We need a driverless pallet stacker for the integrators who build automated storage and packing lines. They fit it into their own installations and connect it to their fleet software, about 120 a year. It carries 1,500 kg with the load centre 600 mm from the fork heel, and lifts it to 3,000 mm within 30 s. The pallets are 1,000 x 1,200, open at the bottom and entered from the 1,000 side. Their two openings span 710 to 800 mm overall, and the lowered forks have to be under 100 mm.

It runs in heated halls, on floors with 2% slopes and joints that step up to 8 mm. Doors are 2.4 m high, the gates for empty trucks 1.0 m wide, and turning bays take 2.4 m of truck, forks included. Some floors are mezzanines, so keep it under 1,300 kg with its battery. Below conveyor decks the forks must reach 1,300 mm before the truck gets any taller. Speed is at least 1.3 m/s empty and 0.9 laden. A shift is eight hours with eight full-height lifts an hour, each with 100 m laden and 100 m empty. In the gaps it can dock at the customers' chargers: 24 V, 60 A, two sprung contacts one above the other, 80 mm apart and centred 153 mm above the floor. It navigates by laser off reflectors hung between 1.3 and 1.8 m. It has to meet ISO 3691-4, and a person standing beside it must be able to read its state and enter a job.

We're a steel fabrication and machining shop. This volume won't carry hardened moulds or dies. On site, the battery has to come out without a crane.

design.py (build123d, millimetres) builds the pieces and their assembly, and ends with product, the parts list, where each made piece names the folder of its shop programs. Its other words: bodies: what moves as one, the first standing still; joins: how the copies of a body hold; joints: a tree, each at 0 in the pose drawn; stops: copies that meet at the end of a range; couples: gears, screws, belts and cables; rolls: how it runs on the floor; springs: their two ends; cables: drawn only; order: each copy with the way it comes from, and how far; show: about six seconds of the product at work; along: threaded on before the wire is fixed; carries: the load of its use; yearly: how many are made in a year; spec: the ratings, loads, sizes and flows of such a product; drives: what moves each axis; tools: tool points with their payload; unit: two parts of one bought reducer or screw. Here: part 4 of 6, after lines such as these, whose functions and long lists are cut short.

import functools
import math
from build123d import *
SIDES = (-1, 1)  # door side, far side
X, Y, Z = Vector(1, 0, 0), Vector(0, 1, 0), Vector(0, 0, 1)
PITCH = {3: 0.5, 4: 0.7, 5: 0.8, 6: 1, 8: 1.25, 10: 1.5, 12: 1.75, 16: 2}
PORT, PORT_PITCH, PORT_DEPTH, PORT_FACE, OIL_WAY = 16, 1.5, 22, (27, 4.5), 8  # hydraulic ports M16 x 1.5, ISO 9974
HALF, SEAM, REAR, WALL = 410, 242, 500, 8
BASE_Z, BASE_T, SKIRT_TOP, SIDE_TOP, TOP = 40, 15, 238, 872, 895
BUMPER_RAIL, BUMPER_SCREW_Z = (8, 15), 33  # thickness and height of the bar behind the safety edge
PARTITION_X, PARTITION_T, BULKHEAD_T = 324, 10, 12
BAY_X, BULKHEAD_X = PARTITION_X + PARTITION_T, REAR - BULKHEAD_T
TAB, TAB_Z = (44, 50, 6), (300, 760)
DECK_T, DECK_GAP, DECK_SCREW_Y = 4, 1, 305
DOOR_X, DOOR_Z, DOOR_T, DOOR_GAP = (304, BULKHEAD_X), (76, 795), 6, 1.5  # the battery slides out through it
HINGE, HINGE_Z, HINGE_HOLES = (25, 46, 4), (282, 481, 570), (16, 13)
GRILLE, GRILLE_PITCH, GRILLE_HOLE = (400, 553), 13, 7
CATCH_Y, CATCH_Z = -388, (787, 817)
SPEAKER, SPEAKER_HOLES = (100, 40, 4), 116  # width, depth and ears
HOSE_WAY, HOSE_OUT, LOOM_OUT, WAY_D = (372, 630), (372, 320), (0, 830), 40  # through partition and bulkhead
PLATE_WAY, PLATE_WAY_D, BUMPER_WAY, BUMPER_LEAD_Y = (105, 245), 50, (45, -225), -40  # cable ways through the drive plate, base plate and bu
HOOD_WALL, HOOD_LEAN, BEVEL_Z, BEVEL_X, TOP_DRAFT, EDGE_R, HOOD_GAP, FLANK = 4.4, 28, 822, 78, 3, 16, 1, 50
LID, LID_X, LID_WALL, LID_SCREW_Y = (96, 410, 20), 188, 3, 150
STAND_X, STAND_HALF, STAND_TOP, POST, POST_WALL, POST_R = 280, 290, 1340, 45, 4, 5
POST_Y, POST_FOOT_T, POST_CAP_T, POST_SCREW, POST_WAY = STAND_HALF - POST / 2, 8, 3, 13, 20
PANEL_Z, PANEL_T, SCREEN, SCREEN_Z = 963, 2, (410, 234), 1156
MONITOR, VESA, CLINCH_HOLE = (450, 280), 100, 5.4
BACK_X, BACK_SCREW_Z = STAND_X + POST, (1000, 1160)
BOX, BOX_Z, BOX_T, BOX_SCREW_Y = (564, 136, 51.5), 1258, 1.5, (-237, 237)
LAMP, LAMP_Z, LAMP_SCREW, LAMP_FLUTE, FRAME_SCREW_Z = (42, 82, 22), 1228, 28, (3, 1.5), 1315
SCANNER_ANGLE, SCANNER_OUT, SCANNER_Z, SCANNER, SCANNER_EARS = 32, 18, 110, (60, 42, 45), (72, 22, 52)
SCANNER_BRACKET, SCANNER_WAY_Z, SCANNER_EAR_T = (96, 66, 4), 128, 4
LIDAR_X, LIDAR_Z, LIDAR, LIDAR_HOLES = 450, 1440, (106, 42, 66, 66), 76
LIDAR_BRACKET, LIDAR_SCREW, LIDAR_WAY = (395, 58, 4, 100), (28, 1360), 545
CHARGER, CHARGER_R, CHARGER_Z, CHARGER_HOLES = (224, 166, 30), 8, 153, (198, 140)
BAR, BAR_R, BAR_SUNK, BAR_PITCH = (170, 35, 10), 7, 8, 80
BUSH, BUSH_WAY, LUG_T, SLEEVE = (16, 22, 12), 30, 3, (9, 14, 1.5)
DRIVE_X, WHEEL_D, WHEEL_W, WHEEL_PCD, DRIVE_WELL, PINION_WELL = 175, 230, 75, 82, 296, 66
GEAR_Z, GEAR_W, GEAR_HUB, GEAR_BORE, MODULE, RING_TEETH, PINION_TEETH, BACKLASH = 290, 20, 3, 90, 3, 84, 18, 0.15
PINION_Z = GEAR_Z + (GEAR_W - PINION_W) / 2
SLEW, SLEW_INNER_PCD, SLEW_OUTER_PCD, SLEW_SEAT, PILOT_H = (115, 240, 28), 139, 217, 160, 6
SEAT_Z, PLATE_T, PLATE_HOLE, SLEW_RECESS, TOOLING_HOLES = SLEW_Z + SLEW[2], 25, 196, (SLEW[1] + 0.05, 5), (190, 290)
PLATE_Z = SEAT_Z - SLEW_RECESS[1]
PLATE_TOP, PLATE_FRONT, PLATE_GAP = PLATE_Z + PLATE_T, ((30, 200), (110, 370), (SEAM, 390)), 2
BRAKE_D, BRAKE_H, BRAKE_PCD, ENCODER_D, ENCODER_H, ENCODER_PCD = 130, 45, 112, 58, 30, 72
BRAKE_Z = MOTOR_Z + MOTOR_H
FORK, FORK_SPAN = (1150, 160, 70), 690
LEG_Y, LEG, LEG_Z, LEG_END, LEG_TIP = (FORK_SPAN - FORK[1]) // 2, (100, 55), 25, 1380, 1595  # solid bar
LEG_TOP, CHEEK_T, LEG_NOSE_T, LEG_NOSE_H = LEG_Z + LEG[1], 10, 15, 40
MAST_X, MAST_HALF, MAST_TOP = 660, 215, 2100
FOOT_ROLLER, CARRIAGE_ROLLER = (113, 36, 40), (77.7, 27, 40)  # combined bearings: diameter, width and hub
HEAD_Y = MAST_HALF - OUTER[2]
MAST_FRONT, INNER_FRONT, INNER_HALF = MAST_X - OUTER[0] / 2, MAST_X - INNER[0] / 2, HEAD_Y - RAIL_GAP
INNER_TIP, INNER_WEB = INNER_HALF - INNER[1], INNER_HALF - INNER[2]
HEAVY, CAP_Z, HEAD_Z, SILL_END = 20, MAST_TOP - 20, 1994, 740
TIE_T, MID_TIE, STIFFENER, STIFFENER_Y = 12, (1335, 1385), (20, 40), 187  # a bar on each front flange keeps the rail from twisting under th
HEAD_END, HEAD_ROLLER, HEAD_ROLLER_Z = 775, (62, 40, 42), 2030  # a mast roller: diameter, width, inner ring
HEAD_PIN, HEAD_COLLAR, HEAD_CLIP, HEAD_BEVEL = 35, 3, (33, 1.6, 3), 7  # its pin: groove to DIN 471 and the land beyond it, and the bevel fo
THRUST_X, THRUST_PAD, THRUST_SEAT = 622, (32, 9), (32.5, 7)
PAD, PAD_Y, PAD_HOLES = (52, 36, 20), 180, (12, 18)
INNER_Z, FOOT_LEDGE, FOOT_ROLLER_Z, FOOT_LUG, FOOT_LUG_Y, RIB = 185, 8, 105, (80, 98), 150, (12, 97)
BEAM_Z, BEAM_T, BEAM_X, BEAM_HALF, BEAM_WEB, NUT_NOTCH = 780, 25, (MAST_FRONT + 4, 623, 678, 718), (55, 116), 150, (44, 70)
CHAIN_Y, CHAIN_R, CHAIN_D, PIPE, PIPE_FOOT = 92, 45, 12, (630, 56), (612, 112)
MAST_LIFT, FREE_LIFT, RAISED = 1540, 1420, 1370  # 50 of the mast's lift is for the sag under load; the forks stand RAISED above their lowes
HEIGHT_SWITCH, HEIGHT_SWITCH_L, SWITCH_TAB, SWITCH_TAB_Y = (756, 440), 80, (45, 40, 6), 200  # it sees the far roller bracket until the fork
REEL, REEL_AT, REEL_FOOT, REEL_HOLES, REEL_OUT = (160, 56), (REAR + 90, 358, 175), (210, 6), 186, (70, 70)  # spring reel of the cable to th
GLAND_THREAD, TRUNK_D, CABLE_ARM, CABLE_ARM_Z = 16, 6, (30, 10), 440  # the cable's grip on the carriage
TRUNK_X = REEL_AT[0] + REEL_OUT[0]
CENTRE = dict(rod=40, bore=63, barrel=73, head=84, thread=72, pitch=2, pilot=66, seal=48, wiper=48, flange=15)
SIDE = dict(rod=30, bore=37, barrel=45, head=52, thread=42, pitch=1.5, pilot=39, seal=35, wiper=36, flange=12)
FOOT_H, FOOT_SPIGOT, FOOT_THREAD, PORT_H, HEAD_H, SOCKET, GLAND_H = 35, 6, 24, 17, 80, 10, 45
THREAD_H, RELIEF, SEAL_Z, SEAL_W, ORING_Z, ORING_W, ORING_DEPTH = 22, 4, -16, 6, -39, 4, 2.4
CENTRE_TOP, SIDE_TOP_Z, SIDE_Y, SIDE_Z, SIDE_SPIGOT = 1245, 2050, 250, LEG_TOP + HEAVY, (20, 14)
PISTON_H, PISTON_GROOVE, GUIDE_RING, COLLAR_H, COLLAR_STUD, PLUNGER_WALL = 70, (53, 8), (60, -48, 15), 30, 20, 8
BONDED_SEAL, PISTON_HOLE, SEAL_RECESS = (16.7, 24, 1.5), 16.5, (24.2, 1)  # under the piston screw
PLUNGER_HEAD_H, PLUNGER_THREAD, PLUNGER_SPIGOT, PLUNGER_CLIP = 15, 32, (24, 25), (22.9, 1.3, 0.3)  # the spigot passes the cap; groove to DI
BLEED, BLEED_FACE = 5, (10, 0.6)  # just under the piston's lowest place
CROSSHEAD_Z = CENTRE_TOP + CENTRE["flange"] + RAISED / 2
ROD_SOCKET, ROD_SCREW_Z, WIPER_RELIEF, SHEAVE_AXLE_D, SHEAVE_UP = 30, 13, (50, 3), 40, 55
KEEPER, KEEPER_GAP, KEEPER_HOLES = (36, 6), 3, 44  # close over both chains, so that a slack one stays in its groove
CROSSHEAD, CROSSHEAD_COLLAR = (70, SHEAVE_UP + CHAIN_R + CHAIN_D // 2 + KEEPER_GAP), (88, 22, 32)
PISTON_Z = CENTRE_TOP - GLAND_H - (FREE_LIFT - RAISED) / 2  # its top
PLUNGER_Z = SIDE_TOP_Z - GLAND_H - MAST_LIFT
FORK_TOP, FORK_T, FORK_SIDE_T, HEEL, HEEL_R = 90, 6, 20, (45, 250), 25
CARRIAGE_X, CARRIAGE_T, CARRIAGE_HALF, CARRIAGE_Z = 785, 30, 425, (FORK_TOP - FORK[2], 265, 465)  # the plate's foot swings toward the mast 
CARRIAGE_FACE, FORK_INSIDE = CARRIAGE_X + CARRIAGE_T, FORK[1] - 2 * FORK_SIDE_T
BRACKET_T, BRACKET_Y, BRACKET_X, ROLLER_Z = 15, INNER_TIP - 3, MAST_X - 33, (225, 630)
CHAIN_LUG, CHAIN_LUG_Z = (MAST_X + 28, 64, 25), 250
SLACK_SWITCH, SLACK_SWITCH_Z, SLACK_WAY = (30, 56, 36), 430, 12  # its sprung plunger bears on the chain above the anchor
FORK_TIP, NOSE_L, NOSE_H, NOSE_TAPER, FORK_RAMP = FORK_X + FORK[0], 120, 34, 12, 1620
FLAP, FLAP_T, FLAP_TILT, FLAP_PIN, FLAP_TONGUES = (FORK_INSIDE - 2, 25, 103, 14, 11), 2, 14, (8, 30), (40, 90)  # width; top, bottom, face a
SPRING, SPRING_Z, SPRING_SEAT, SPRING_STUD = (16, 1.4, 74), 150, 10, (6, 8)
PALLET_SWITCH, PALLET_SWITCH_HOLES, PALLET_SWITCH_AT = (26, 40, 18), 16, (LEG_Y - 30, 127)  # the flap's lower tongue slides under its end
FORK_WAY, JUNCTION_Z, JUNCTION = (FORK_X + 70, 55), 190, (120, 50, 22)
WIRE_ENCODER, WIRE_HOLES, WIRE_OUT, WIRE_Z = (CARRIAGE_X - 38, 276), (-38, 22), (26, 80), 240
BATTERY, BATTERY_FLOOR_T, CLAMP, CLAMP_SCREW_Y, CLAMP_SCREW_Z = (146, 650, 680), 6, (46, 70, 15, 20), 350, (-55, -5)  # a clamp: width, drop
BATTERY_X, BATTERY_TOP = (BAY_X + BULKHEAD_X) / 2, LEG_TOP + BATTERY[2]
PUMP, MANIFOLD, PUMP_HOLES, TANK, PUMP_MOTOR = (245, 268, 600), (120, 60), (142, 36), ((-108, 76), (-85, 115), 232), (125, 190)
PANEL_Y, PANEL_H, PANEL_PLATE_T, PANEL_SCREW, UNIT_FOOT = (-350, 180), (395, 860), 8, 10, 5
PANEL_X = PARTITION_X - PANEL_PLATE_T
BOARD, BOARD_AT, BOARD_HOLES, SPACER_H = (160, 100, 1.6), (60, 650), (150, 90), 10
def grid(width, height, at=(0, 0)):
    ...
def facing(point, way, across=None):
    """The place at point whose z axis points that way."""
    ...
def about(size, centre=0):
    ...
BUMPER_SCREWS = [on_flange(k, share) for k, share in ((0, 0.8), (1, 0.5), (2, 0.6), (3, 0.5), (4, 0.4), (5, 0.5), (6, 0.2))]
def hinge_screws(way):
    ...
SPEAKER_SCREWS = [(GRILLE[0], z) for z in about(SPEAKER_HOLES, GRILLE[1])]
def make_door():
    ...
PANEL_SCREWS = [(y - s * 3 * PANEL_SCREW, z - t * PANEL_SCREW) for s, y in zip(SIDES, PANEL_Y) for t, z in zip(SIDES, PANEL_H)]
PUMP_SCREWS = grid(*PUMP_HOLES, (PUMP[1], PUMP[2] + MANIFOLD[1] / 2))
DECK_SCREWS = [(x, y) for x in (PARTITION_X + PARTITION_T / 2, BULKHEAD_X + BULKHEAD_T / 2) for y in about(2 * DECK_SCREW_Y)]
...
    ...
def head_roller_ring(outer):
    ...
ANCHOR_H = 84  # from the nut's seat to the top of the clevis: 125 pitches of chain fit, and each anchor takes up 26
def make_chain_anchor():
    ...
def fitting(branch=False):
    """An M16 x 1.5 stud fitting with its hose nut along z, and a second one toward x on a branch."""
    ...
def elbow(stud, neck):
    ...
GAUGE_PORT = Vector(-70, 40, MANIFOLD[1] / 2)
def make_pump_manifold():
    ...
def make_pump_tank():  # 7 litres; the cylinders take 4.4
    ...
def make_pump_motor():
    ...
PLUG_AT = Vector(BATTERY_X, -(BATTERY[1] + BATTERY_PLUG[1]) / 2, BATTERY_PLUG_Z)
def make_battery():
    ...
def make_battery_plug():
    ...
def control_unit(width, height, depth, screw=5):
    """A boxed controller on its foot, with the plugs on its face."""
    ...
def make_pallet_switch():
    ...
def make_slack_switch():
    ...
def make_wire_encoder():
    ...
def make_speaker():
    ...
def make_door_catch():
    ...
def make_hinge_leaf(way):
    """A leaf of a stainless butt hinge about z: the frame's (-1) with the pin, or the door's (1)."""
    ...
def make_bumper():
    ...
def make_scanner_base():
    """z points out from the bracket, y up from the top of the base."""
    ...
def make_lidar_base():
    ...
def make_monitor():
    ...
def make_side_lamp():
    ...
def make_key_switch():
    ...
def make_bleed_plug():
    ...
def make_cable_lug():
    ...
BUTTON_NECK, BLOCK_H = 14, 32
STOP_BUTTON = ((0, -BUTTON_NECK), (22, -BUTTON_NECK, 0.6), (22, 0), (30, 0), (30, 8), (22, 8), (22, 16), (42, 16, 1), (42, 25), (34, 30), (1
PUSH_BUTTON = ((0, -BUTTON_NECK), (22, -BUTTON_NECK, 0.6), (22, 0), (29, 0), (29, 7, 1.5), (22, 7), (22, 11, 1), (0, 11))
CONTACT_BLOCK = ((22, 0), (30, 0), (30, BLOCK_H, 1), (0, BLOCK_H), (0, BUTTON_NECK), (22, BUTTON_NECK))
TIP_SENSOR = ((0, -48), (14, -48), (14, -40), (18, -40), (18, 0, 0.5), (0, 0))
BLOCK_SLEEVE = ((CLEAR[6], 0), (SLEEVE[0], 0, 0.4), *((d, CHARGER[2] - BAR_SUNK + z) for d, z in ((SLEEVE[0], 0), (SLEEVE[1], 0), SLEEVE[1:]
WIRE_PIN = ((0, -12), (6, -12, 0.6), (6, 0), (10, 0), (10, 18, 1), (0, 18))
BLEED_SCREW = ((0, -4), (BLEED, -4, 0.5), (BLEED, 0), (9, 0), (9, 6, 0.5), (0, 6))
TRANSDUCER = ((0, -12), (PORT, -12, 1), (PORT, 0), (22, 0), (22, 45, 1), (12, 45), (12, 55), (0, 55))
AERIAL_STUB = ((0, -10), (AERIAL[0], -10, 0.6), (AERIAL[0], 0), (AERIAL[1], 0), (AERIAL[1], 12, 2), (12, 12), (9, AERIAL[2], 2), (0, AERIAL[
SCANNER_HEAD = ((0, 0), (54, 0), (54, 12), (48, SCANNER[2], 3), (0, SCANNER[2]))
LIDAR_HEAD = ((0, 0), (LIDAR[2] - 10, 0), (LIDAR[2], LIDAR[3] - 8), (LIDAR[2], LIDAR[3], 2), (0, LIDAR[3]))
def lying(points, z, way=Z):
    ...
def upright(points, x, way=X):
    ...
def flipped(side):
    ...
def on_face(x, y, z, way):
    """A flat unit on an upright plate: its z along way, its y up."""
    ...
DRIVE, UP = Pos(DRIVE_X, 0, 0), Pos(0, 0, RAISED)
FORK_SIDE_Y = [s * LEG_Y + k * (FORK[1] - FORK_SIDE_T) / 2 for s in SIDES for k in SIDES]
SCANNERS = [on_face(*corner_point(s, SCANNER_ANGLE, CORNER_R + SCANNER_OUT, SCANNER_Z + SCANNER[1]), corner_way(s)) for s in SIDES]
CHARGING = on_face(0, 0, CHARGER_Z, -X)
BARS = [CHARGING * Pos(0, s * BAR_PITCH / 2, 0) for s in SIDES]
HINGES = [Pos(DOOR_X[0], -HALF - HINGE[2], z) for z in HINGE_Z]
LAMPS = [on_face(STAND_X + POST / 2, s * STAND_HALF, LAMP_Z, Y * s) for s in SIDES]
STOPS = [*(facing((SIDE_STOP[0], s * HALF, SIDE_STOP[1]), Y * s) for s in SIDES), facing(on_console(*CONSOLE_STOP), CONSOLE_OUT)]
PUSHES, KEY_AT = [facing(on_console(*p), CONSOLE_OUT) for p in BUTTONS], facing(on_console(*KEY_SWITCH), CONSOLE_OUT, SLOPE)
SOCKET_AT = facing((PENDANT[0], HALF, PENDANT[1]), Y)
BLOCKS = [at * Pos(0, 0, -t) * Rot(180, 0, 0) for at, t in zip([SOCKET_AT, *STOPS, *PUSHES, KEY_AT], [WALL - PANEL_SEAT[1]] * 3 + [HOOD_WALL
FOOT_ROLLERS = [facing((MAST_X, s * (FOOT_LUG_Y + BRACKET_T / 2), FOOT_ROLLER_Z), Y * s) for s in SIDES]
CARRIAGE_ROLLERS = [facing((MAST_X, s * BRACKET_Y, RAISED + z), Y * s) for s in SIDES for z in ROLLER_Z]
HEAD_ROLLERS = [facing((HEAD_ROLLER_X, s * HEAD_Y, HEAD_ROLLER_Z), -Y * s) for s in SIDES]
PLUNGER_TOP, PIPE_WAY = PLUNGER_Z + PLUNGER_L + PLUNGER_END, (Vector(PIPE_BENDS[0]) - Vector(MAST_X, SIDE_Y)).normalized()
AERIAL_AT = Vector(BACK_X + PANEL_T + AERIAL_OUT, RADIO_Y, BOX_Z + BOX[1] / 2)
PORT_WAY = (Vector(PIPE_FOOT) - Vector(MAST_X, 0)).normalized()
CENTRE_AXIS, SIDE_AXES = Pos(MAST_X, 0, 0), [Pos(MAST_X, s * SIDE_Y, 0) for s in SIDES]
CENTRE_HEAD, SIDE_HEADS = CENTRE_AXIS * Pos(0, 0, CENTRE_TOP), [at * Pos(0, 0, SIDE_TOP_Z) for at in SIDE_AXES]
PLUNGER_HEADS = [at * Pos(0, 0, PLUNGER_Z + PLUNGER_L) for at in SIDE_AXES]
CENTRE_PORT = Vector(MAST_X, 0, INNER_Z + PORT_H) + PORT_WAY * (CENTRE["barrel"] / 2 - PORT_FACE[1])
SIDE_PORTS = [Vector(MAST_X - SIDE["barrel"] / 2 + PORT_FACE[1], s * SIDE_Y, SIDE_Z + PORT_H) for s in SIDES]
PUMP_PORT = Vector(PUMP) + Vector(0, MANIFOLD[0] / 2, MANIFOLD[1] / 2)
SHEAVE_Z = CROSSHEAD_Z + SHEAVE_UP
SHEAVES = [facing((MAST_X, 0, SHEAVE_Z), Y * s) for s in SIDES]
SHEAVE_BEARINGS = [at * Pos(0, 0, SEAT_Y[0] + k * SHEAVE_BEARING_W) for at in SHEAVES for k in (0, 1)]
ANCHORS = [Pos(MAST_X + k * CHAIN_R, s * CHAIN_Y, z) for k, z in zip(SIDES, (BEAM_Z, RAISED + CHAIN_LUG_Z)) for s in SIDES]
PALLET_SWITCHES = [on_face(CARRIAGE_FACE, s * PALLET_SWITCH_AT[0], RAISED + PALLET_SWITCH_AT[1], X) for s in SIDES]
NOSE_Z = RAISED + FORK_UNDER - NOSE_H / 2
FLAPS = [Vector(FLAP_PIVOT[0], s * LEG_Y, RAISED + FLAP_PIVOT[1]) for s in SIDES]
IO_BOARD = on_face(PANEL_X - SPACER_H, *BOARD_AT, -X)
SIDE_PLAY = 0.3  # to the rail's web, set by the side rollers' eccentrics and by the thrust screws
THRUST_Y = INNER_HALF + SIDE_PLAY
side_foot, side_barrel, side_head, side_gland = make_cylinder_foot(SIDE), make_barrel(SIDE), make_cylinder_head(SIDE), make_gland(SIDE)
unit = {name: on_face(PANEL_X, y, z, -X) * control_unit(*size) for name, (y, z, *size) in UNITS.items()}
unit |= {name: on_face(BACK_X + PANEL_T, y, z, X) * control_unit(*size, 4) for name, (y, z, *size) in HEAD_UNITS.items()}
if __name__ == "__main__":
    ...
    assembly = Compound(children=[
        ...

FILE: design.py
        *[at * roller_cover(FOOT_ROLLER, HEAD_Y - SIDE_PLAY - FOOT_LUG_Y - BRACKET_T / 2) for at in FOOT_ROLLERS],  # Foot roller cover
        *[at * roller_stub(CARRIAGE_ROLLER) for at in CARRIAGE_ROLLERS],  # Carriage roller stub
        *[at * roller_ring(CARRIAGE_ROLLER) for at in CARRIAGE_ROLLERS],  # Carriage roller
        *[at * roller_cover(CARRIAGE_ROLLER, INNER_WEB - SIDE_PLAY - BRACKET_Y) for at in CARRIAGE_ROLLERS],  # Carriage roller cover
        *[at * Pos(0, 0, HEAD_COLLAR) * head_roller_ring(False) for at in HEAD_ROLLERS],  # Head roller inner
        *[at * Pos(0, 0, HEAD_COLLAR) * head_roller_ring(True) for at in HEAD_ROLLERS],  # Head roller
        *[at * Pos(0, 0, HEAD_CLIP_Z) * circlip(HEAD_CLIP[0], 41, 1.5) for at in HEAD_ROLLERS],  # Head roller circlip
        *[facing((THRUST_X, s * THRUST_Y, HEAD_ROLLER_Z), Y * s) * make_thrust_pad() for s in SIDES],  # Thrust pad
        *[facing((THRUST_X, s * (THRUST_Y + THRUST_PAD[1] + 25), HEAD_ROLLER_Z), Y * s) * set_screw(16, 25) for s in SIDES],  # Thrust screw
        *[facing((THRUST_X, s * (HEAD_Y + HEAVY), HEAD_ROLLER_Z), Y * s) * nut(16, 8) for s in SIDES],  # Thrust nut
        *[Pos(PAD_X, s * PAD_Y, YOKE_Z) * make_wear_pad() for s in SIDES],  # Wear pad
        *[at * cap_screw(6, 45) for at in lying(PAD_SCREWS, CAP_Z)],  # Pad screw
        # Cylinders
        facing((MAST_X, 0, INNER_Z), Z, PORT_WAY) * make_cylinder_foot(CENTRE),  # Centre foot-1
        CENTRE_AXIS * Pos(0, 0, INNER_Z + FOOT_H) * make_barrel(CENTRE),  # Centre barrel-1
        facing(BLEED_AT + (MAST_X - BLEED_FACE[1], 0, INNER_Z + FOOT_H), X) * turned(*BLEED_SCREW),  # Bleed screw-1
        CENTRE_HEAD * make_cylinder_head(CENTRE),  # Centre head-1
        CENTRE_HEAD * make_gland(CENTRE),  # Centre gland-1
        CENTRE_HEAD * Pos(0, 0, SEAL_Z) * lip_seal(CENTRE["seal"], CENTRE["rod"], SEAL_W - 0.5),  # Centre rod seal-1
        CENTRE_HEAD * Pos(0, 0, wiper_z(CENTRE)) * wiper(CENTRE),  # Centre wiper-1
        CENTRE_HEAD * Pos(0, 0, ORING_Z + ORING_W / 2) * o_ring(61, 3),  # Centre O-ring-1
        CENTRE_AXIS * Pos(0, 0, PISTON_Z) * make_piston(),  # Piston-1
        CENTRE_AXIS * Pos(0, 0, PISTON_Z + SEAL_SEAT) * lip_seal(PISTON_GROOVE[0], CENTRE["bore"], SEAL_W - 0.5),  # Piston seal-1
        CENTRE_AXIS * Pos(0, 0, PISTON_Z + GUIDE_RING[1]) * circlip(GUIDE_RING[0], CENTRE["bore"] - 0.1, GUIDE_RING[2] - 0.2),  # Guide ring-1
        CENTRE_AXIS * Pos(0, 0, PISTON_Z - SOCKET) * make_centre_rod(),  # Centre rod-1
        facing((MAST_X, 0, PISTON_Z - PISTON_H + SEAL_RECESS[1]), -Z) * ring(*BONDED_SEAL),  # Piston screw seal-1
        facing((MAST_X, 0, PISTON_Z - PISTON_H + SEAL_RECESS[1] - BONDED_SEAL[2]), -Z) * cap_screw(16, 90),  # Piston screw-1
        facing((MAST_X, 0, INNER_Z - HEAVY), -Z) * cap_screw(12, 35),  # Cylinder screw-1
        *[at * Pos(0, 0, SIDE_Z) * Rot(0, 0, 180) * side_foot for at in SIDE_AXES],  # Side foot
        *[at * Pos(0, 0, SIDE_Z + FOOT_H) * side_barrel for at in SIDE_AXES],  # Side barrel
        *[at * side_head for at in SIDE_HEADS],  # Side head
        *[at * side_gland for at in SIDE_HEADS],  # Side gland
        *[at * Pos(0, 0, SEAL_Z) * lip_seal(SIDE["seal"], SIDE["rod"], SEAL_W - 0.5) for at in SIDE_HEADS],  # Side rod seal
        *[at * Pos(0, 0, wiper_z(SIDE)) * wiper(SIDE) for at in SIDE_HEADS],  # Side wiper
        *[at * Pos(0, 0, ORING_Z + ORING_W / 2) * o_ring(34, 3) for at in SIDE_HEADS],  # Side O-ring
        *[at * Pos(0, 0, PLUNGER_Z) * make_plunger() for at in SIDE_AXES],  # Plunger
        *[at * Pos(0, 0, PLUNGER_Z) * make_plunger_collar() for at in SIDE_AXES],  # Plunger collar
        *[facing((MAST_X + s * (SIDE_SPIGOT[0] / 2 + 20), s * SIDE_Y, SIDE_Z - SIDE_SPIGOT[1] / 2), X * s) * set_screw(6, 20) for s in SIDES],  # Foot set screw
        *[at * make_plunger_head() for at in PLUNGER_HEADS],  # Plunger head
        *[at * Pos(0, 0, CLIP_SEAT) * circlip(PLUNGER_CLIP[0], 30, 1.2) for at in PLUNGER_HEADS],  # Plunger circlip
        SIDE_AXES[0] * Pos(0, 0, PLUNGER_TOP) * make_bleed_plug(),  # Plunger bolt-1
        facing((MAST_X, SIDE_Y, PLUNGER_TOP), Z, PIPE_WAY) * elbow(12, 10),  # Banjo bolt-1
        *[facing(at, way) * fitting() for at, way in ((SIDE_PORTS[0], -X), (CENTRE_PORT, PORT_WAY))],  # Burst valve
        facing(SIDE_PORTS[1], -X, Z) * fitting(True),  # Burst valve tee-1
        # Crosshead and chains
        CENTRE_AXIS * Pos(0, 0, CROSSHEAD_Z) * make_crosshead(),  # Crosshead-1
        SHEAVES[1] * make_sheave_axle(),  # Sheave axle-1
        Pos(MAST_X, 0, SHEAVE_Z + SHEAVE_AXLE_D / 2 + 25) * set_screw(8, 25),  # Axle screw-1
        facing((MAST_X + CENTRE["rod"] / 2 + 12, 0, CROSSHEAD_Z + ROD_SCREW_Z), X) * set_screw(8, 12),  # Crosshead screw-1
        CENTRE_AXIS * Pos(0, 0, CROSSHEAD_Z + CROSSHEAD[1]) * make_chain_keeper(),  # Chain keeper-1
        *[CENTRE_AXIS * at * cap_screw(8, 20) for at in lying(KEEPER_SCREWS, CROSSHEAD_Z + CROSSHEAD[1] + KEEPER[1])],  # Keeper screw
        *[at * make_sheave() for at in SHEAVES],  # Sheave
        *[at * bearing_ring("6305", True) for at in SHEAVE_BEARINGS],  # Sheave bearing outer
        *[at * bearing_ring("6305", False) for at in SHEAVE_BEARINGS],  # Sheave bearing inner
        *[at * Pos(0, 0, SEAT_Y[1]) * circlip(SHEAVE_SHOULDER + 1, BORE_GROOVE, 2) for at in SHEAVES],  # Bore circlip
        *[at * Pos(0, 0, SEAT_Y[1]) * circlip(23.9, 30, 1.2) for at in SHEAVES],  # Axle circlip
        *[at * make_chain_anchor() for at in ANCHORS],  # Chain anchor
        *[at * Pos(0, 0, BEAM_T) * nut(12, 10.8) for at in ANCHORS],  # Anchor lock nut
        *[at * Rot(180, 0, 0) * nut(12, 10.8) for at in ANCHORS],  # Anchor nut
        # Carriage
        UP * Pos(CARRIAGE_X, 0, 0) * make_carriage_plate(),  # Carriage plate-1
        *[UP * Pos(0, s * (BRACKET_Y - BRACKET_T / 2), 0) * make_roller_bracket() for s in SIDES],  # Roller bracket
        *[UP * Pos(0, 0, CHAIN_LUG_Z + CHAIN_LUG[2] / 2) * flipped(s) * make_chain_lug() for s in SIDES],  # Chain lug
        UP * Pos(0, REEL_AT[1], CABLE_ARM_Z) * make_cable_arm(),  # Cable arm-1
        *[UP * Pos(0, y, 0) * make_fork_side() for y in FORK_SIDE_Y],  # Fork side
        *[UP * Pos(0, s * LEG_Y, FORK_UNDER) * make_fork_top() for s in SIDES],  # Fork top
        *[Pos(0, s * LEG_Y, NOSE_Z) * make_fork_nose() for s in SIDES],  # Fork nose
        *[Pos(at) * Rot(0, -FLAP_TILT, 0) * make_pallet_flap() for at in FLAPS],  # Pallet flap
        *[Pos(at) * Rot(0, -FLAP_TILT, 0) * facing((FLAP_INSIDE, 0, STUD_Z), -X) * ring(0, *SPRING_STUD, 0.3) for at in FLAPS],  # Spring stud
        *[facing(at + Y * k * FORK[1] / 2, -Y * k) * ring(5, *FLAP_PIN, 0.5) for at in FLAPS for k in SIDES],  # Flap pin
        *[facing((SPRING_X, s * LEG_Y, RAISED + SPRING_Z), X) * make_flap_spring() for s in SIDES],  # Flap spring
        *[at * make_pallet_switch() for at in PALLET_SWITCHES],  # Pallet switch
        *[UP * at * cap_screw(4, 20) for at in upright(PALLET_SWITCH_SCREWS, CARRIAGE_FACE + PALLET_SWITCH[2] - 6)],  # Pallet switch screw
        *[on_face(CARRIAGE_X, s * CHAIN_Y, RAISED + SLACK_SWITCH_Z, -X) * make_slack_switch() for s in SIDES],  # Slack switch
        *[UP * at * cap_screw(4, 12) for at in upright(SLACK_SCREWS, CARRIAGE_X - UNIT_FOOT, -X)],  # Slack switch screw
        *[facing((FORK_TIP, s * LEG_Y, NOSE_Z), X) * turned(*TIP_SENSOR) for s in SIDES],  # Tip sensor
        *[facing((FORK_TIP - FORK_T, s * LEG_Y, NOSE_Z), -X) * nut(18, 4, 24) for s in SIDES],  # Tip sensor nut
        on_face(CARRIAGE_FACE, 0, RAISED + JUNCTION_Z, X) * control_unit(*JUNCTION, 4),  # Sensor junction-1
        *[UP * at * cap_screw(4, 12) for at in upright(unit_screws(*JUNCTION_UNIT), CARRIAGE_FACE + UNIT_FOOT)],  # Junction screw
        UP * Pos(TRUNK_X, REEL_AT[1], CABLE_ARM_Z + CABLE_ARM[1]) * make_cable_gland(),  # Cable gland-1
        Pos(REEL_AT) * make_cable_reel(),  # Cable reel-1
        *[at * cap_screw(6, 16) for at in upright(REEL_SCREWS, REAR + REEL_FOOT[1])],  # Reel screw
        facing((CARRIAGE_X, WIRE_ENCODER[1], RAISED + WIRE_Z), -X) * turned(*WIRE_PIN),  # Wire pin-1
        Pos(*WIRE_ENCODER, LEG_TOP) * make_wire_encoder(),  # Height encoder-1
        *[at * cap_screw(4, 10) for at in lying(WIRE_SCREWS, LEG_TOP + 4)],  # Height encoder screw
        # Pump, battery and controls
        Pos(PUMP) * make_pump_manifold(),  # Pump manifold-1
        Pos(PUMP) * make_pump_tank(),  # Oil tank-1
        Pos(PUMP) * make_pump_motor(),  # Pump motor-1
        *[at * cap_screw(8, 20) for at in upright(PUMP_SCREWS, PARTITION_X - 10, -X)],  # Pump screw
        facing(PUMP_PORT, Y, X) * elbow(12, HOSE_WAY[0] - PUMP_PORT.Y),  # Pump elbow-1
        facing(Vector(PUMP) + GAUGE_PORT, -X) * turned(*TRANSDUCER),  # Pressure sensor-1
        Pos(BATTERY_X, 0, LEG_TOP) * make_battery(),  # Battery-1
        Pos(PLUG_AT) * make_battery_plug(),  # Battery plug-1
        *[Pos(BULKHEAD_X - CLAMP[2] / 2, 0, BATTERY_TOP) * Rot(0, 0, 90 - 90 * s) * make_battery_clamp() for s in SIDES],  # Battery clamp
        *[at * ring(8.4, 21, 4) for at in upright(CLAMP_SCREWS, REAR)],  # Clamp washer
        *[at * cap_screw(8, 30) for at in upright(CLAMP_SCREWS, REAR + 4)],  # Clamp screw
        Pos(PANEL_X, 0, 0) * make_electrical_plate(),  # Electrical plate-1
        *[at * cap_screw(6, 16) for at in upright(PANEL_SCREWS, PANEL_X, -X)],  # Plate screw
        unit["Traction inverter"],  # Traction inverter-1
        unit["Steering driver"],  # Steering driver-1
        unit["DC converter"],  # DC converter-1
        unit["Pump controller"],  # Pump controller-1
        unit["Fuse block"],  # Fuse block-1
        unit["Safety relay"],  # Safety relay-1
        unit["Main contactor"],  # Main contactor-1
        unit["Second contactor"],  # Second contactor-1
        unit["Charge contactor"],  # Charge contactor-1
        unit["Vehicle controller"],  # Vehicle controller-1
        unit["Hood plug"],  # Hood plug-1
        *[at * cap_screw(5, 12) for at in upright(UNIT_SCREWS, PANEL_X - UNIT_FOOT, -X)],  # Unit screw
        *[at * spacer(3, SPACER_H, 6) for at in upright(BOARD_SCREWS, PANEL_X, -X)],  # Board spacer
        IO_BOARD * make_io_board(),  # IO board-1
        *[at * cap_screw(3, 6) for at in upright(BOARD_SCREWS, PANEL_X - SPACER_H - BOARD[2], -X)],  # Board screw
        on_face(GRILLE[0], DOOR_T - HALF, GRILLE[1], Y) * make_speaker(),  # Speaker-1
        *[facing((x, DOOR_T - HALF + SPEAKER[2], z), Y) * cap_screw(4, 10) for x, z in SPEAKER_SCREWS],  # Speaker screw
        # Nose
        Location() * make_bumper(),  # Bumper-1
        *[at.offset(BUMPER_RAIL[0]).location * cap_screw(4, 16) for at in BUMPER_SCREWS],  # Bumper screw
        CHARGING * make_charging_block(),  # Charging block-1
        *[CHARGING * at * turned(*BLOCK_SLEEVE) for at in lying(grid(*CHARGER_HOLES), 0)],  # Block sleeve
        *[CHARGING * at * cap_screw(6, 30) for at in lying(grid(*CHARGER_HOLES), CHARGER[2] - BAR_SUNK + SLEEVE[2])],  # Block screw
        *[at * Pos(0, 0, CHARGER[2] - BAR_SUNK) * make_charging_bar() for at in BARS],  # Charging bar
        *[at * make_charging_bush() for at in BARS],  # Charging bush
        *[at * Pos(0, 0, -BUSH[2]) * Rot(180, 0, 0) * make_cable_lug() for at in BARS],  # Cable lug

        *[at * Pos(0, 0, -BUSH[2] - LUG_T) * Rot(180, 0, 0) * cap_screw(8, 45) for at in BARS],  # Bar screw
        *[at * make_scanner_base() for at in SCANNERS],  # Scanner base
        *[at * facing((0, 0, SCANNER[0] / 2 + 1), Y) * turned(*SCANNER_HEAD) for at in SCANNERS],  # Scanner head
        *[at * p * cap_screw(4, 8) for at in SCANNERS for p in lying(grid(*SCANNER_EARS[:2])[1::2], SCANNER_EAR_T)],  # Scanner screw
        Pos(0, 0, LIDAR_Z) * make_navigation_bracket(),  # Navigation bracket-1
        *[facing((MAST_FRONT - TIE_T - LIDAR_BRACKET[2], s * LIDAR_SCREW[0], LIDAR_SCREW[1]), -X) * cap_screw(8, 16) for s in SIDES],  # Bracket screw
        Pos(LIDAR_X, 0, LIDAR_Z) * make_lidar_base(),  # Navigation scanner base-1
        Pos(LIDAR_X, 0, LIDAR_Z + LIDAR[1]) * turned(*LIDAR_HEAD),  # Navigation scanner head-1
        *[at * cap_screw(5, 12) for at in lying(grid(LIDAR_HOLES, LIDAR_HOLES, (LIDAR_X, 0)), LIDAR_Z - LIDAR_BRACKET[2], -Z)],  # Navigation screw
        Pos(LIDAR_WAY, 0, LIDAR_Z - LIDAR_BRACKET[2]) * grommet(POST_WAY, LIDAR_BRACKET[2]),  # Bracket grommet-1
        facing((PARTITION_X, *HOSE_WAY), X) * grommet(WAY_D, PARTITION_T),  # Partition grommet-1
        *[at * grommet(PLATE_WAY_D, PLATE_T) for at in lying(DRIVE_PLATE_WAYS, PLATE_Z)],  # Plate grommet
        *[at * grommet(WAY_D, BULKHEAD_T) for at in upright([HOSE_OUT, LOOM_OUT], BULKHEAD_X)],  # Bulkhead grommet
        *[Pos(STAND_X + POST / 2, s * POST_Y, TOP - DECK_T) * grommet(POST_WAY, DECK_T + POST_FOOT_T) for s in SIDES],  # Deck grommet
        *[facing((BACK_X - POST_WALL, s * POST_Y, BOX_Z + 40), X) * grommet(POST_WAY, POST_WALL) for s in SIDES],  # Post grommet
        # Door and buttons
        Pos(0, DOOR_T / 2 - HALF, 0) * make_door(),  # Door-1
        *[at * make_hinge_leaf(-1) for at in HINGES],  # Frame leaf
        *[at * make_hinge_leaf(1) for at in HINGES],  # Door leaf
        *[facing((x, -HALF - HINGE[2], z), -Y) * sunk_screw(5, 10) for x, z in hinge_screws(-1)],  # Frame leaf screw
        *[facing((x, -HALF - HINGE[2], z), -Y) * sunk_screw(5, 10) for x, z in hinge_screws(1)],  # Door leaf screw
        Pos(BULKHEAD_X, CATCH_Y, sum(CATCH_Z) / 2) * make_door_catch(),  # Door catch-1
        *[facing((REAR, CATCH_Y, z), X) * cap_screw(4, 20) for z in CATCH_Z],  # Catch screw
        SOCKET_AT * turned(*PUSH_BUTTON),  # Pendant socket-1
        *[at * turned(*STOP_BUTTON) for at in STOPS],  # Stop button
        *[at * turned(*PUSH_BUTTON) for at in PUSHES],  # Push button
        KEY_AT * make_key_switch(),  # Key switch-1
        BLOCKS[0] * turned(*CONTACT_BLOCK),  # Socket shell-1
        *[at * turned(*CONTACT_BLOCK) for at in BLOCKS[1:]],  # Contact block
        # Deck, screen and hood
        Location() * make_deck(),  # Deck-1
        *[at * button_screw(5, 12) for at in lying(DECK_SCREWS, TOP)],  # Deck screw
        *[Pos(STAND_X + POST / 2, s * POST_Y, 0) * make_screen_post() for s in SIDES],  # Screen post
        *[Pos(STAND_X + POST / 2, s * POST_Y, TOP) * make_post_end(True) for s in SIDES],  # Post foot
        *[Pos(STAND_X + POST / 2, s * POST_Y, STAND_TOP - POST_CAP_T) * make_post_end(False) for s in SIDES],  # Post cap
        *[at * cap_screw(6, 12) for at in lying(POST_SCREWS, TOP - DECK_T, -Z)],  # Post screw
        *[facing((STAND_X, s * POST_Y, FRAME_SCREW_Z), -X) * button_screw(4, 6) for s in SIDES],  # Frame screw
        Pos(STAND_X, 0, 0) * make_screen_panel(),  # Screen panel-1
        Pos(BACK_X, 0, 0) * make_screen_back(),  # Screen back-1
        *[at * make_clinch_nut() for at in upright(CLINCH_NUTS, BACK_X, -X)],  # Clinch nut
        *[at * button_screw(4, 6) for at in upright(BACK_SCREWS, BACK_X + PANEL_T)],  # Back screw
        on_face(BACK_X, 0, SCREEN_Z, -X) * make_monitor(),  # Touch screen-1
        *[at * button_screw(4, 8) for at in upright(grid(VESA, VESA, (0, SCREEN_Z)), BACK_X + PANEL_T)],  # VESA screw
        unit["Navigation computer"],  # Navigation computer-1
        unit["Radio"],  # Radio-1
        *[at * cap_screw(4, 10) for at in upright(HEAD_UNIT_SCREWS, BACK_X + PANEL_T + UNIT_FOOT)],  # Computer screw
        *[facing((BACK_X + PANEL_T, y, BOX_Z), X) * spacer(4, BOX[2] - BOX_T, 6) for y in BOX_SCREW_Y],  # Cover spacer
        on_face(BACK_X + PANEL_T, 0, BOX_Z, X) * make_computer_cover(),  # Computer cover-1
        Pos(AERIAL_AT) * turned(*AERIAL_STUB),  # Aerial-1
        facing(AERIAL_AT - Z * BOX_T, -Z) * nut(12, 6),  # Aerial nut-1
        *[facing((BACK_X + PANEL_T + BOX[2], y, BOX_Z), X) * button_screw(4, 8) for y in BOX_SCREW_Y],  # Cover screw
        *[at * make_side_lamp() for at in LAMPS],  # Side lamp
        *[at * Pos(0, y, 6) * cap_screw(4, 10) for at in LAMPS for y in about(2 * LAMP_SCREW)],  # Lamp screw
        Location() * make_hood(),  # Hood-1
        *[hood_screw(s, z, 0).location * button_screw(5, 10) for s in SIDES for z in TAB_Z],  # Hood screw
        ROOF.location * Pos(LID_X - SEAM, 0, 0) * make_top_cover(),  # Top cover-1
        *[facing(at - ROOF.z_dir * HOOD_WALL, -ROOF.z_dir) * tapping_screw(4.2, 16) for at in LID_SCREWS],  # Top cover screw
    ])


# Bill of materials: name: (copies, body, entry). A list of bodies is dealt out to the copies in equal runs.

ORANGE, BLACK, WHITE, ZINC = "#ee7018 paint", "#1d1e20 paint", "#eeeeea paint", "zinc steel"
S235, S355, DC01, C45, CRMO, IRON = "mild steel S235", "structural steel S355", "steel DC01", "steel C45", "alloy steel 42CrMo4", "ductile iron"


def made(material, finish, *threads):
    return {"material": material, "finish": finish} | ({"threads": list(threads)} if threads else {})


def standard(name):
    return {"bought": name}


def bought(name, finish, material, grams, *threads, **more):
    return {"bought": name, "finish": finish, "material": material, "grams": grams} | ({"threads": list(threads)} if threads else {}) | more


def thread(d, start, way, length, male=False, pitch=None):
    return {"male": male, "d": d, "pitch": pitch or PITCH[d], "from": tuple(start), "to": tuple(Vector(start) + way * length)}


def gland_thread(c, male):
    return thread(c["thread"], (0, 0, -RELIEF * male), -Z, THREAD_H - RELIEF if male else THREAD_H + 2, male, c["pitch"])


def pair(name):
    return [f"{name} {k}" for k in (1, 2)]


GEARBOX = "helical-bevel wheel gearbox 24:1, 550 Nm, 1500 kg wheel load"
TRACTION = "AC traction motor 24 V 1.5 kW, 7.2 Nm at 2000 rpm, 19 Nm peak, 3000 rpm top"
STEERING = "servo motor 24 V 400 W with two-channel safe absolute encoder and planetary gearbox 40:1"
POWER_PACK = "hydraulic power pack 24 V 3 kW, 4.2 cm3 gear pump, 7 litre tank, 15 MPa relief, check and proportional lowering valves, gauge port behind the check valve"
DRIVE_WHEEL, SLEWING = "polyurethane drive wheel 230 x 75", "sealed crossed-roller slewing ring 115 x 240 x 28"
BRAKE, ENCODER = "spring-applied brake 24 V 30 W 20 Nm", "hollow-shaft encoder 1024 pulses 24 V"
CASTOR, HINGE_NAME = "sprung swivel castor 125 x 50, polyurethane, 450 kg, 1.2 kN preload, 12 mm travel", "stainless butt hinge 50 x 46"
FOOT_BEARING, CARRIAGE_BEARING = (f"separable combined mast bearing {d} x {width} with weld-in hub and eccentric side roller" for d, width, _ in (FOOT_ROLLER, CARRIAGE_ROLLER))
HEAD_BEARING = "radial mast bearing 35 x 62 x 40"
SHEAVE_BEARING, TRACTION_BATTERY = "sealed ball bearing 6305, 25 x 62 x 17", "sealed gel traction battery 24 V 200 Ah with 300 A fuse, socket and 350 A pull plug"
OBSTACLE, NAVIGATION = "safety laser scanner 270 degrees 24 V 4 W, with switched warning and protective fields", "navigation laser scanner 360 degrees 24 V 10 W"
LOAD_ROLLERS, MAST_ROLLERS = ([f"{name} {k}" for k in (1, 2, 3, 4)] for name in ("load roller", "carriage roller"))
PORT_STUD, BUTTON_THREAD = thread(PORT, (0, 0, 0), -Z, 12, True, PORT_PITCH), thread(22, (0, 0, 0), -Z, BUTTON_NECK, True, 1)
CONTACTOR = "contactor 24 V 400 A with mirror contact"
SENSOR_NUT = bought("sensor lock nut M18 x 1", "chrome", "brass", 8, thread(18, (0, 0, 0), Z, 4, False, 1))

PARTS = {
    "Base plate": (1, "chassis", made(S235, ORANGE)),
    "Bumper rail": (1, "chassis", made(S235, BLACK)),
    "Skirt": (1, "chassis", made(S235, ORANGE)),
    "Door wall": (1, "chassis", made(S235, ORANGE)),
    "Far wall": (1, "chassis", made(S235, ORANGE)),
    "Partition": (1, "chassis", made(S235, ORANGE)),
    "Bulkhead": (1, "chassis", made(S355, BLACK)),
    "Battery floor": (1, "chassis", made(S235, BLACK)),
    "Drive web": (2, "chassis", made(S235, ORANGE)),
    "Caster shelf": (2, "chassis", made(S235, BLACK)),
    "Drive pad": (3, "chassis", made(S235, ORANGE)),
    "Drive plate": (1, "chassis", made(S235, ORANGE)),
    "Drive plate screw": (6, "chassis", standard("ISO4762 M12x45")),
    "Steering stop": (2, "chassis", made(S355, ZINC)),
    "Steering stop screw": (2, "chassis", standard("ISO4762 M12x45")),
    "Hood tab": (4, "chassis", made(S235, ORANGE)),
    "Scanner bracket": (2, "chassis", made(S235, ORANGE)),
    "Leg": (2, "chassis", made(S355, BLACK)),
    "Leg cheek": (4, "chassis", made(S355, BLACK)),
    "Leg nose": (2, "chassis", made(S355, BLACK)),
    "Leg gusset": (2, "chassis", made(S355, BLACK)),
    "Mast sill": (1, "chassis", made(S355, BLACK)),
    "Mast stay": (2, "chassis", made(S355, BLACK)),
    "Outer rail": (2, "chassis", made(S355, BLACK)),
    "Rail head": (2, "chassis", made(S355, BLACK)),
    "Top tie": (1, "chassis", made(S355, BLACK)),
    "Mid tie": (1, "chassis", made(S355, BLACK)),
    "Rail stiffener": (2, "chassis", made(S355, BLACK)),
    "Switch tab": (1, "chassis", made(S235, BLACK)),
    "Cylinder lug": (2, "chassis", made(S355, BLACK)),
    "Cylinder guide": (2, "chassis", made(S355, BLACK)),
    "Rocker": (4, pair("rocker"), made(S355, ZINC)),
    "Rocker bush": (4, pair("rocker"), bought("PTFE-lined steel bush 20 x 23 x 8", "steel", "steel", 6)),
    "Roller axle": (4, pair("rocker"), made(C45, "steel")),
    "Axle set screw": (8, pair("rocker"), standard("ISO4026 M4x8")),
    "Load roller": (4, LOAD_ROLLERS, bought("polyurethane load roller 80 x 60", "#7a2a20 plastic", "steel", 950)),
    "Roller bearing outer": (8, LOAD_ROLLERS, standard("BEARING 6204")),
    "Roller bearing inner": (8, pair("rocker"), standard("BEARING 6204")),
    "Roller shim": (8, pair("rocker"), bought("shim ring DIN 988 20 x 28 x 1", "steel", "steel", 2)),
    "Rocker pin": (2, "chassis", made(C45, "blackened steel")),
    "Pin set screw": (4, "chassis", standard("ISO4026 M5x16")),
    "Rocker stop": (8, "chassis", bought("spring pin ISO 8752 8 x 16", "blackened steel", "spring steel", 4)),
    "Caster shim": (2, "chassis", made(S235, ZINC)),
    "Caster plate": (2, "chassis", bought(CASTOR, ZINC, "steel", 1100)),
    "Caster fork": (2, pair("caster"), bought(CASTOR, "blackened steel", "steel", 1900)),
    "Caster wheel": (2, pair("caster wheel"), bought(CASTOR, "#2a2422 plastic", "cast iron", 1900)),
    "Caster screw": (8, "chassis", standard("ISO4762 M10x25")),
    "Gearbox case": (1, "steering", bought(GEARBOX, "dark grey paint", "cast iron", 14000, *(thread(8, (x, y, GEAR_Z), -Z, 20) for x, y in STACK_SCREWS))),
    "Gearbox input": (1, "traction rotor", bought(GEARBOX, "steel", "steel", 280)),
    "Gearbox countershaft": (1, "countershaft", bought(GEARBOX, "steel", "steel", 1800)),
    "Gearbox axle": (1, "drive wheel", bought(GEARBOX, "steel", "steel", 3300, *(thread(12, (x, HUB_Y[0], z), Y, HUB_Y[1] - HUB_Y[0]) for x, z in WHEEL_BOLTS))),
    "Axle bearing": (2, "steering", bought(GEARBOX, "steel", "steel", 270)),
    "Axle seal": (1, "steering", bought(GEARBOX, "black rubber", "rubber NBR", 25)),
    "Wheel centre": (1, "drive wheel", bought(DRIVE_WHEEL, "dark grey paint", "cast iron", 5500)),
    "Drive tyre": (1, "drive wheel", bought(DRIVE_WHEEL, "#7a2a20 plastic", "polyurethane", 1300)),
    "Wheel bolt": (5, "drive wheel", standard("ISO4017 M12x30")),
    "Ring gear": (1, "steering", made(CRMO, "blackened steel")),
    "Slewing ring inner": (1, "steering", bought(SLEWING, "steel", "steel", 3000)),
    "Slewing ring outer": (1, "chassis", bought(SLEWING, "steel", "steel", 3800, *(thread(8, (x - DRIVE_X, y, SLEW[2]), -Z, SLEW[2]) for x, y in SLEW_SCREWS))),
    "Motor adapter": (1, "steering", made("aluminium 6061-T6", "aluminium")),
    "Stack screw": (8, "steering", standard("ISO4762 M8x90")),
    "Slewing screw": (8, "chassis", standard("ISO4762 M8x40")),
    "Traction stator": (1, "steering", bought(TRACTION, "aluminium", "aluminium", 11500, *(thread(6, (x, y, BRAKE_Z), -Z, 14) for x, y in BRAKE_SCREWS))),
    "Traction rotor": (1, "traction rotor", bought(TRACTION, "steel", "steel", 4800)),
    "Motor bearing": (2, "steering", bought(TRACTION, "steel", "steel", 105)),
    "Steering flag": (1, "steering", made(S355, ZINC)),
    "Motor screw": (4, "steering", standard("ISO4762 M8x30")),
    "Brake body": (1, "steering", bought(BRAKE, "blackened steel", "steel", 3000, *(thread(4, (x, y, BRAKE_H), -Z, 10) for x, y in ENCODER_SCREWS))),
    "Brake disc": (1, "traction rotor", bought(BRAKE, "steel", "steel", 300)),
    "Brake screw": (3, "steering", standard("ISO4762 M6x55")),
    "Encoder body": (1, "steering", bought(ENCODER, "black plastic", "aluminium", 150)),
    "Encoder hub": (1, "traction rotor", bought(ENCODER, "aluminium", "aluminium", 35)),
    "Encoder screw": (2, "steering", standard("ISO4762 M4x10")),
    "Steering reducer": (1, "chassis", bought(STEERING, "aluminium", "steel", 2200)),
    "Steering output": (1, "steering pinion", bought(STEERING, "steel", "steel", 1100, thread(6, (0, 0, PINION_Z - PLATE_TOP + 0.5), Z, 17))),
    "Steering stator": (1, "chassis", bought(STEERING, "black paint", "aluminium", 1200)),
    "Steering rotor": (1, "steering rotor", bought(STEERING, "steel", "steel", 500)),
    "Servo screw": (4, "chassis", standard("ISO4762 M6x25")),
    "Pinion key": (1, "steering pinion", bought("parallel key DIN 6885 A 6 x 6 x 22", "steel", "steel", 6)),
    "Steering pinion": (1, "steering pinion", made(CRMO, "blackened steel")),
    "Pinion washer": (1, "steering pinion", bought("shaft end washer 6.6 x 26 x 3", ZINC, "steel", 12)),
    "Pinion screw": (1, "steering pinion", standard("ISO4762 M6x16")),
    "Limit switch": (4, "chassis", bought("inductive block switch 24 V, 6 mm range", "#e0b020 plastic", "PBT", 30)),
    "Straight switch": (1, "chassis", bought("two-channel safe inductive block switch 24 V, 6 mm range", "#e0b020 plastic", "PBT", 30)),
    "Switch screw": (10, "chassis", standard("ISO4762 M4x20")),
    "Height switch": (1, "chassis", bought("two-channel safe inductive switch M18 x 1, 24 V, 8 mm range", "chrome", "brass", 70, thread(18, (0, 0, 0), -Z, HEIGHT_SWITCH_L, True, 1))),
    "Height switch nut": (2, "chassis", SENSOR_NUT),
    "Inner foot": (1, "inner mast", made(S355, BLACK)),
    "Inner rail": (2, "inner mast", made(S355, BLACK)),
    "Foot lug": (2, "inner mast", made(S355, BLACK)),
    "Foot rib": (2, "inner mast", made(S355, BLACK)),
    "Anchor beam": (1, "inner mast", made(S355, BLACK)),
    "Anchor web": (1, "inner mast", made(S355, BLACK)),
    "Mast cap": (1, "inner mast", made(S355, BLACK)),
    "Carriage stop": (2, "inner mast", made(S355, BLACK)),
    "Carriage stop screw": (4, "inner mast", standard("ISO4762 M10x30")),
    "Foot roller stub": (2, "inner mast", bought(FOOT_BEARING, "steel", "steel", 580)),
    "Foot roller": (2, pair("foot roller"), bought(FOOT_BEARING, "steel", "steel", 2400)),
    "Foot roller cover": (2, "inner mast", bought(FOOT_BEARING, "steel", "steel", 160)),
    "Carriage roller stub": (4, "carriage", bought(CARRIAGE_BEARING, "steel", "steel", 490)),
    "Carriage roller": (4, MAST_ROLLERS, bought(CARRIAGE_BEARING, "steel", "steel", 650)),
    "Carriage roller cover": (4, "carriage", bought(CARRIAGE_BEARING, "steel", "steel", 105)),
    "Head roller stub": (2, "chassis", made(S355, "steel")),
    "Head roller inner": (2, "chassis", bought(HEAD_BEARING, "steel", "steel", 240)),
    "Head roller": (2, pair("head roller"), bought(HEAD_BEARING, "steel", "steel", 390)),
    "Head roller circlip": (2, "chassis", bought("circlip DIN 471 35 x 1.5", "blackened steel", "spring steel", 4, flexible=True)),
    "Thrust pad": (2, "chassis", made("acetal (POM)", "black plastic")),
    "Thrust screw": (2, "chassis", standard("ISO4026 M16x25")),
    "Thrust nut": (2, "chassis", standard("ISO4035 M16")),
    "Wear pad": (2, "chassis", made("acetal (POM)", "black plastic")),
    "Pad screw": (4, "chassis", standard("ISO4762 M6x45")),
    "Centre foot": (1, "inner mast", made(S355, BLACK)),
    "Centre barrel": (1, "inner mast", made(S355, BLACK)),
    "Bleed screw": (1, "inner mast", bought("bleed screw M5 with captive seal", ZINC, "steel", 4, thread(BLEED, (0, 0, 0), -Z, 4, True))),
    "Centre head": (1, "inner mast", made(S355, BLACK, gland_thread(CENTRE, False))),
    "Centre gland": (1, "inner mast", made(IRON, "blackened steel", gland_thread(CENTRE, True))),
    "Centre rod seal": (1, "inner mast", bought("rod seal 40 x 48 x 5.5", "#2060b0 plastic", "rubber NBR", 4)),
    "Centre wiper": (1, "inner mast", bought("wiper 40 x 48 x 4, 7 over the lip", "black rubber", "rubber NBR", 3)),
    "Centre O-ring": (1, "inner mast", standard("ORING 61x3")),
    "Piston": (1, "crosshead", made(IRON, "steel")),
    "Piston seal": (1, "crosshead", bought("piston seal 63 x 53 x 5.5 with back-up ring", "#2060b0 plastic", "rubber NBR", 6)),
    "Guide ring": (1, "crosshead", bought("piston guide strip 15 x 1.5, cut to length", "#6a5030 plastic", "PTFE", 9, flexible=True)),
    "Centre rod": (1, "crosshead", made("hardened shaft steel", "chrome")),
    "Piston screw seal": (1, "crosshead", bought("bonded seal M16, 16.7 x 24 x 1.5", ZINC, "steel", 3)),
    "Piston screw": (1, "crosshead", standard("ISO4762 M16x90")),
    "Cylinder screw": (1, "inner mast", standard("ISO4762 M12x35")),
    "Side foot": (2, "chassis", made(S355, BLACK)),
    "Side barrel": (2, "chassis", made(S355, BLACK)),
    "Side head": (2, "chassis", made(S355, BLACK, gland_thread(SIDE, False))),
    "Side gland": (2, "chassis", made(IRON, "blackened steel", gland_thread(SIDE, True))),
    "Side rod seal": (2, "chassis", bought("rod seal 30 x 35 x 5.5", "#2060b0 plastic", "rubber NBR", 2)),
    "Side wiper": (2, "chassis", bought("wiper 30 x 36 x 4, 7 over the lip", "black rubber", "rubber NBR", 1)),
    "Side O-ring": (2, "chassis", standard("ORING 34x3")),
    "Plunger": (2, "inner mast", made(S355, "chrome", thread(16, (0, 0, 0), Z, PLUNGER_THREAD))),
    "Plunger head": (2, "inner mast", made(S355, "chrome", thread(PORT, (0, 0, PLUNGER_END), -Z, PORT_DEPTH, pitch=PORT_PITCH))),
    "Plunger collar": (2, "inner mast", made(IRON, "steel", thread(16, (0, 0, RELIEF), Z, COLLAR_STUD - RELIEF, True))),
    "Foot set screw": (2, "chassis", standard("ISO4026 M6x20")),
    "Plunger circlip": (2, "inner mast", bought("circlip DIN 471 24 x 1.2", "blackened steel", "spring steel", 2, flexible=True)),
    "Plunger bolt": (1, "inner mast", bought("screw plug M16 x 1.5 with elastomer seal, ISO 9974", ZINC, "steel", 28, PORT_STUD)),
    "Banjo bolt": (1, "inner mast", bought("banjo fitting M16 x 1.5 with elastomer seal for 12 mm pipe, ISO 9974", "blackened steel", "steel", 110, PORT_STUD)),
    "Burst valve": (2, ["chassis", "inner mast"], bought("stud fitting M16 x 1.5 with hose-burst valve", ZINC, "steel", 90, PORT_STUD)),
    "Burst valve tee": (1, "chassis", bought("adjustable tee M16 x 1.5 with hose-burst valve", ZINC, "steel", 120, PORT_STUD)),
    "Crosshead": (1, "crosshead", made(C45, "blackened steel")),
    "Sheave axle": (1, "crosshead", made(CRMO, "blackened steel")),
    "Axle screw": (1, "crosshead", standard("ISO4026 M8x25")),
    "Crosshead screw": (1, "crosshead", standard("ISO4026 M8x12")),
    "Chain keeper": (1, "crosshead", made(S355, BLACK)),
    "Keeper screw": (2, "crosshead", standard("ISO4762 M8x20")),
    "Sheave": (2, pair("sheave"), made(CRMO, "blackened steel")),
    "Sheave bearing outer": (4, pair("sheave"), bought(SHEAVE_BEARING, "steel", "steel", 160)),
    "Sheave bearing inner": (4, "crosshead", bought(SHEAVE_BEARING, "steel", "steel", 70)),
    "Bore circlip": (2, pair("sheave"), bought("circlip DIN 472 62 x 2", "blackened steel", "spring steel", 11, flexible=True)),
    "Axle circlip": (2, "crosshead", bought("circlip DIN 471 25 x 1.2", "blackened steel", "spring steel", 2, flexible=True)),
    "Chain anchor": (4, ["inner mast", "carriage"], bought("leaf chain anchor M12 for LH0844, with pin", "blackened steel", "steel", 115, thread(12, (0, 0, -20), Z, ANCHOR_H - 2, True))),
    "Anchor lock nut": (4, ["inner mast", "carriage"], standard("ISO4032 M12")),
    "Anchor nut": (4, ["inner mast", "carriage"], standard("ISO4032 M12")),
    "Carriage plate": (1, "carriage", made(S355, BLACK)),
    "Roller bracket": (2, "carriage", made(S355, BLACK)),
    "Chain lug": (2, "carriage", made(S355, BLACK)),
    "Cable arm": (1, "carriage", made(S235, BLACK)),
    "Fork side": (4, "carriage", made(S355, BLACK)),
    "Fork top": (2, "carriage", made(S355, BLACK)),
    "Fork nose": (2, "carriage", made(S235, BLACK)),
    "Pallet flap": (2, pair("flap"), made(DC01, BLACK)),
    "Spring stud": (2, pair("flap"), bought("weld pin ISO 13918 6 x 8", BLACK, "mild steel S235", 2)),
    "Flap pin": (4, "carriage", bought("spring pin ISO 8752 8 x 30", "blackened steel", "spring steel", 7)),
    "Flap spring": (2, "carriage", made("spring steel", "steel")),
    "Pallet switch": (2, "carriage", bought("inductive block switch 24 V, 8 mm range, sensing at its end", "#e0b020 plastic", "PBT", 35)),
    "Pallet switch screw": (4, "carriage", standard("ISO4762 M4x20")),
    "Slack switch": (2, "carriage", bought("slack-chain switch with sprung plunger and shoe, 24 V 2 A", "dark grey plastic", "PBT", 90)),
    "Slack switch screw": (4, "carriage", standard("ISO4762 M4x12")),
    "Tip sensor nut": (2, "carriage", SENSOR_NUT),
    "Tip sensor": (2, "carriage", bought("photoelectric sensor M18 x 1, 24 V", "chrome", "brass", 45, thread(18, (0, 0, 0), -Z, 40, True, 1))),
    "Sensor junction": (1, "carriage", bought("sensor junction box, 6 x M8, 24 V, CAN", "black plastic", "PA6", 120)),
    "Junction screw": (2, "carriage", standard("ISO4762 M4x12")),
    "Cable gland": (1, "carriage", bought("cable gland M16 x 1.5", "chrome", "brass", 25, thread(GLAND_THREAD, (0, 0, 0), -Z, 8, True, 1.5))),
    "Cable reel": (1, "chassis", bought("spring cable reel with slip rings, 5 m of 5-core cable, 24 V 2 A", "black paint", "steel", 2600)),
    "Reel screw": (2, "chassis", standard("ISO4762 M6x16")),
    "Wire pin": (1, "carriage", bought("draw-wire anchor stud M6", ZINC, "steel", 14, thread(6, (0, 0, 0), -Z, 12, True))),
    "Height encoder": (1, "chassis", bought("draw-wire encoder 4 m, CAN, 24 V", "black paint", "aluminium", 450)),
    "Height encoder screw": (2, "chassis", standard("ISO4762 M4x10")),
    "Pump manifold": (1, "chassis", bought(POWER_PACK, "aluminium", "aluminium", 5500, thread(PORT, PUMP_PORT - Vector(PUMP), -Y, PORT_DEPTH, pitch=PORT_PITCH),
                                           thread(PORT, GAUGE_PORT, X, PORT_DEPTH, pitch=PORT_PITCH))),
    "Oil tank": (1, "chassis", bought(POWER_PACK, "#e8e2c8 plastic", "HDPE", 6500)),
    "Pump motor": (1, "chassis", bought(POWER_PACK, "black paint", "steel", 12500)),
    "Pump screw": (4, "chassis", standard("ISO4762 M8x20")),
    "Pump elbow": (1, "chassis", bought("adjustable elbow M16 x 1.5", ZINC, "steel", 100, PORT_STUD)),
    "Pressure sensor": (1, "chassis", bought("pressure transducer 25 MPa, M16 x 1.5, 24 V, 4 to 20 mA", "stainless steel", "stainless steel", 90, PORT_STUD)),
    "Battery": (1, "chassis", bought(TRACTION_BATTERY, "dark grey paint", "steel", 195000)),
    "Battery plug": (1, "chassis", bought(TRACTION_BATTERY, "#b02020 plastic", "PC", 450)),
    "Battery clamp": (2, "chassis", made(S235, ZINC)),
    "Clamp washer": (4, "chassis", bought("washer DIN 7349 8.4 x 21 x 4", ZINC, "steel", 9)),
    "Clamp screw": (4, "chassis", standard("ISO4762 M8x30")),
    "Electrical plate": (1, "chassis", made("aluminium 5052-H32", "aluminium")),
    "Plate screw": (4, "chassis", standard("ISO4762 M6x16")),
    "Traction inverter": (1, "chassis", bought("AC motor controller 24 V 250 A with safe torque off and brake output, CAN", "black plastic", "aluminium", 1700)),
    "Steering driver": (1, "chassis", bought("servo driver 24 V 60 A peak, CAN", "dark grey paint", "aluminium", 400)),
